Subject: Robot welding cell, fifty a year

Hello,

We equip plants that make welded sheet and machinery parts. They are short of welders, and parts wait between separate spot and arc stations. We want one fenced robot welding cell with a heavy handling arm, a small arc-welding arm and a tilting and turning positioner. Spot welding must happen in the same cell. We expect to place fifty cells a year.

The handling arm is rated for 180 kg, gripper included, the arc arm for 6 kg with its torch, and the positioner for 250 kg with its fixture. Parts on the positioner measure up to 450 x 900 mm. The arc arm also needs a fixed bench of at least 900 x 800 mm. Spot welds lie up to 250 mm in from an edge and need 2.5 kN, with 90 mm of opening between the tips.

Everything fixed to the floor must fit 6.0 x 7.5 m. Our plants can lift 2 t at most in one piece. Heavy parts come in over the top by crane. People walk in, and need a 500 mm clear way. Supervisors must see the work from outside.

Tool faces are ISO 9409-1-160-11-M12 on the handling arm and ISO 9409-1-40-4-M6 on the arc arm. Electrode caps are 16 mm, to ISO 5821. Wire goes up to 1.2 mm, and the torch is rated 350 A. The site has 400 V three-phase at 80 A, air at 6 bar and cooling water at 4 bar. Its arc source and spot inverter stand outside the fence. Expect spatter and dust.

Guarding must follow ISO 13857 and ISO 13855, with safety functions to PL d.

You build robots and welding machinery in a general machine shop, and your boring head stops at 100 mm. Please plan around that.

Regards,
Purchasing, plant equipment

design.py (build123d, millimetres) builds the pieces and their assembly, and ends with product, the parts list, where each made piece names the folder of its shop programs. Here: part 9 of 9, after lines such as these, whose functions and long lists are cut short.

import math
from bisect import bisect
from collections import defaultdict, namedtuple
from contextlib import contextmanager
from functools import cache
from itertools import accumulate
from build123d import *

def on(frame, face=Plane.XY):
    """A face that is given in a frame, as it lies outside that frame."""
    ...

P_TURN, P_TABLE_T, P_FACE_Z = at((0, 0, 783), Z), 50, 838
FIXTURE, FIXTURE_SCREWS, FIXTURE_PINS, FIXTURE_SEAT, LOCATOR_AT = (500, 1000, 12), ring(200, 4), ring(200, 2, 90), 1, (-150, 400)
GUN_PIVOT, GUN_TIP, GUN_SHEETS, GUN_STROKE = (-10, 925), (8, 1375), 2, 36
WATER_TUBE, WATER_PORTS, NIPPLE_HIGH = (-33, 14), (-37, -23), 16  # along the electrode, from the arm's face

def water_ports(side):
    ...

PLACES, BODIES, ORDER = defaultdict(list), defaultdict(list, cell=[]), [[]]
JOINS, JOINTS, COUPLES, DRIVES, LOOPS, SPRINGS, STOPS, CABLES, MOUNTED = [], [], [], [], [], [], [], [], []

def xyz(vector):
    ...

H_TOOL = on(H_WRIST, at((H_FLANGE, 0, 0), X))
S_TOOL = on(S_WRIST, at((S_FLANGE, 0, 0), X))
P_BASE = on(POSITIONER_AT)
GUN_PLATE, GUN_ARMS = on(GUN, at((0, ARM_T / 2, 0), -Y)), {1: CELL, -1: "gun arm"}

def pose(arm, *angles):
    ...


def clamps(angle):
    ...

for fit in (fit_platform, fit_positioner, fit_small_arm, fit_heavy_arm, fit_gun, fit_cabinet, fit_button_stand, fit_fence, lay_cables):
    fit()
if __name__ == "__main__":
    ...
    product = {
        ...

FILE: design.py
        "tools": [
            {"on": "Heavy tool flange-1", "at": xyz(H_TOOL.origin), "payload_kg": 180},
            {"on": "Small tool flange-1", "at": xyz(S_TOOL.origin), "payload_kg": 6},
            {"on": "Fixture plate-1", "at": xyz(P_BASE.offset(P_FACE_Z - FIXTURE_SEAT + FIXTURE[2]).origin), "payload_kg": 250},
        ],
        # Rails
        #   400 V three-phase 80 A, 25 mm2: plant feed, through the floor duct, a gland, a clamp and the main switch to the mains unit (fuses, earth bar, two contactors in series).
        #     After the contactors each unit has its own lead. RMS current, fuse and cores: heavy drive unit 12 A, 25 A, 4 mm2; small and added axis drive units
        #     4 A, 10 A, 1.5 mm2 each; welders' connection box 57 A, 63 A gG, 16 mm2. The box feeds the site's arc source (20 A at 60 % duty) and spot inverter
        #     (130 A for 0.3 s in 3 s), which stand outside the fence in cases of their own and are left out; their outputs and control leads plug into the box too.
        #     Before the contactors: power supply 2 A, 6 A, 1 mm2. That is 79 A if all work at once.
        #   Earth: a core in every power cable, and a lead to the stud of each shell, door, switch strip and deck.
        #   24 V 40 A: power supply to computer unit 5 A, and through its fuses (10 A for each drive unit, 2 A for each field lead) to 15 brakes 1 A each,
        #     measurement units, valves, sensors and lamps 3 A, zone monitors 1.3 A, filter fans 3.3 A.
        #     The release boards get theirs only with the mode switch at manual.
        #   42 V 5 A: arc source to wire feeder. 500 V 1000 Hz: spot inverter to gun transformer. 7.2 V: batteries of the measurement units.
        # Drivers and inputs; each motor has one hybrid cable for its phases, earth, brake and resolver
        #   Heavy motors 1 to 6 (peak 38, 38, 38, 20, 20, 12 A): heavy drive unit, 22 mm floor cable, base socket, harness through axis 1.
        #   Small motors 1 to 6 (peak 12, 12, 12, 2, 2, 2 A): small drive unit, 16 mm floor cable, base socket, harness through axis 1.
        #   Positioner tilt and turn, gun (peak 12 A each): added axis drive unit, a cable each.
        #   Resolvers of each arm and of the positioner: its measurement unit, then the axis computer. Brakes: outputs of the drive units, or by hand at the release board.
        #   Valve block: computer I/O, through the heavy floor cable, one strand of the harness and the dress hose. Clamp sensors: a 5 mm lead each to the valve block.
        #   Feeder, gas, weld current (70 mm2) and shock sensor: arc source, 24 mm package to the feeder, 22 mm to the torch.
        #   Weld return (70 mm2): a 15 mm lead from the positioner's contact, whose faceplate is insulated from the frame, and one from the table's stud.
        #   Torch cleaner: computer I/O, 8 mm cable; from there a lead each to the wire cutter and the gauge.
        # Cooling: each module's filter fan keeps it under pressure, and the air leaves through twelve grilles between the units, under the rear hood. The cabinet's bottom is shut, with a gland for each lead.
        # From the plant, outside the fence: air at 6 bar to the heavy base's socket (and on beside the valve leads) and to the torch cleaner,
        #   cooling water to the gun, shielding gas through the arc source and the connection box, and welding wire to the feeder.
        # Stop circuit, two channels: the two stop buttons, the mode switch, the light curtain and each arm's zone monitor go to the safety board in the computer unit. It opens both
        #   contactors and safe torque off, so that drives and welders are dead and all brakes close. Reset and automatic start are only on the button stand, which stands
        #   outside the curtain; the cabinet's green button turns the motors on in manual mode alone.
        #   The teach pendant plugs in under the button box, and is left out. Its stop button lies in both channels, and in manual mode so does its three-position enabling switch.
        "cables": CABLES,
        "stops": STOPS,
        "order": ORDER[0],  # cables are drawn in and plugged before each cover goes on, which the steps leave out
        "show": [
            {"move": {**pose("heavy", 0, 8, 5, 40, 50, 30), **clamps(70), "gun": -GUN_STROKE, "positioner turn": 90}, "seconds": 1},
            {"move": {**pose("heavy", -90, -4.5, 4.5, 0, 0, 0), **clamps(0), **pose("small", 5, 25, -5, -25, -30, 40), "positioner tilt": -20, "positioner turn": 180}, "seconds": 1.8},
            {"move": {**pose("heavy", -90, -5.5, 15.5, 0, -10, 0), **pose("small", 5, 35, -1, -25, 4, 40)}, "seconds": 0.7},
            {"move": {"gun": 0, **pose("small", 10, 34, -4, 0, 6, 17)}, "seconds": 0.7},
            {"move": {"gun": -GUN_STROKE, **pose("small", 14, 33, -7, 25, 8, -6)}, "seconds": 0.7},
            {"move": {**pose("heavy", -90, -4.5, 4.5, 0, 0, 0), **pose("small", 45, 15, 0, 60, -40, 0)}, "seconds": 0.7},
            {"move": {**pose("heavy", 0, 0, 0, 0, 0, 0), **pose("small", 0, 0, 0, 0, 0, 0), "gun": 0, "positioner tilt": 0, "positioner turn": 0}, "seconds": 1.8},
        ],
        "stands": False,
        "mounted": MOUNTED,  # anchored to the shop floor
        "spec": {
            "grams": 4800000,
            "volts": 400,
            "watts": 50000,
            "mates": [["Heavy tool flange-1", "PCD 160"], ["Small tool flange-1", "PCD 40"]],
            "flows": [{"of": "water", "bar": 4, "bore": 4, **{end: xyz(on(GUN_PLATE, port).offset(NIPPLE_HIGH - 2).origin) for end, port in zip(("in", "out"), water_ports(side))}} for side in GUN_ARMS],
        },
    }
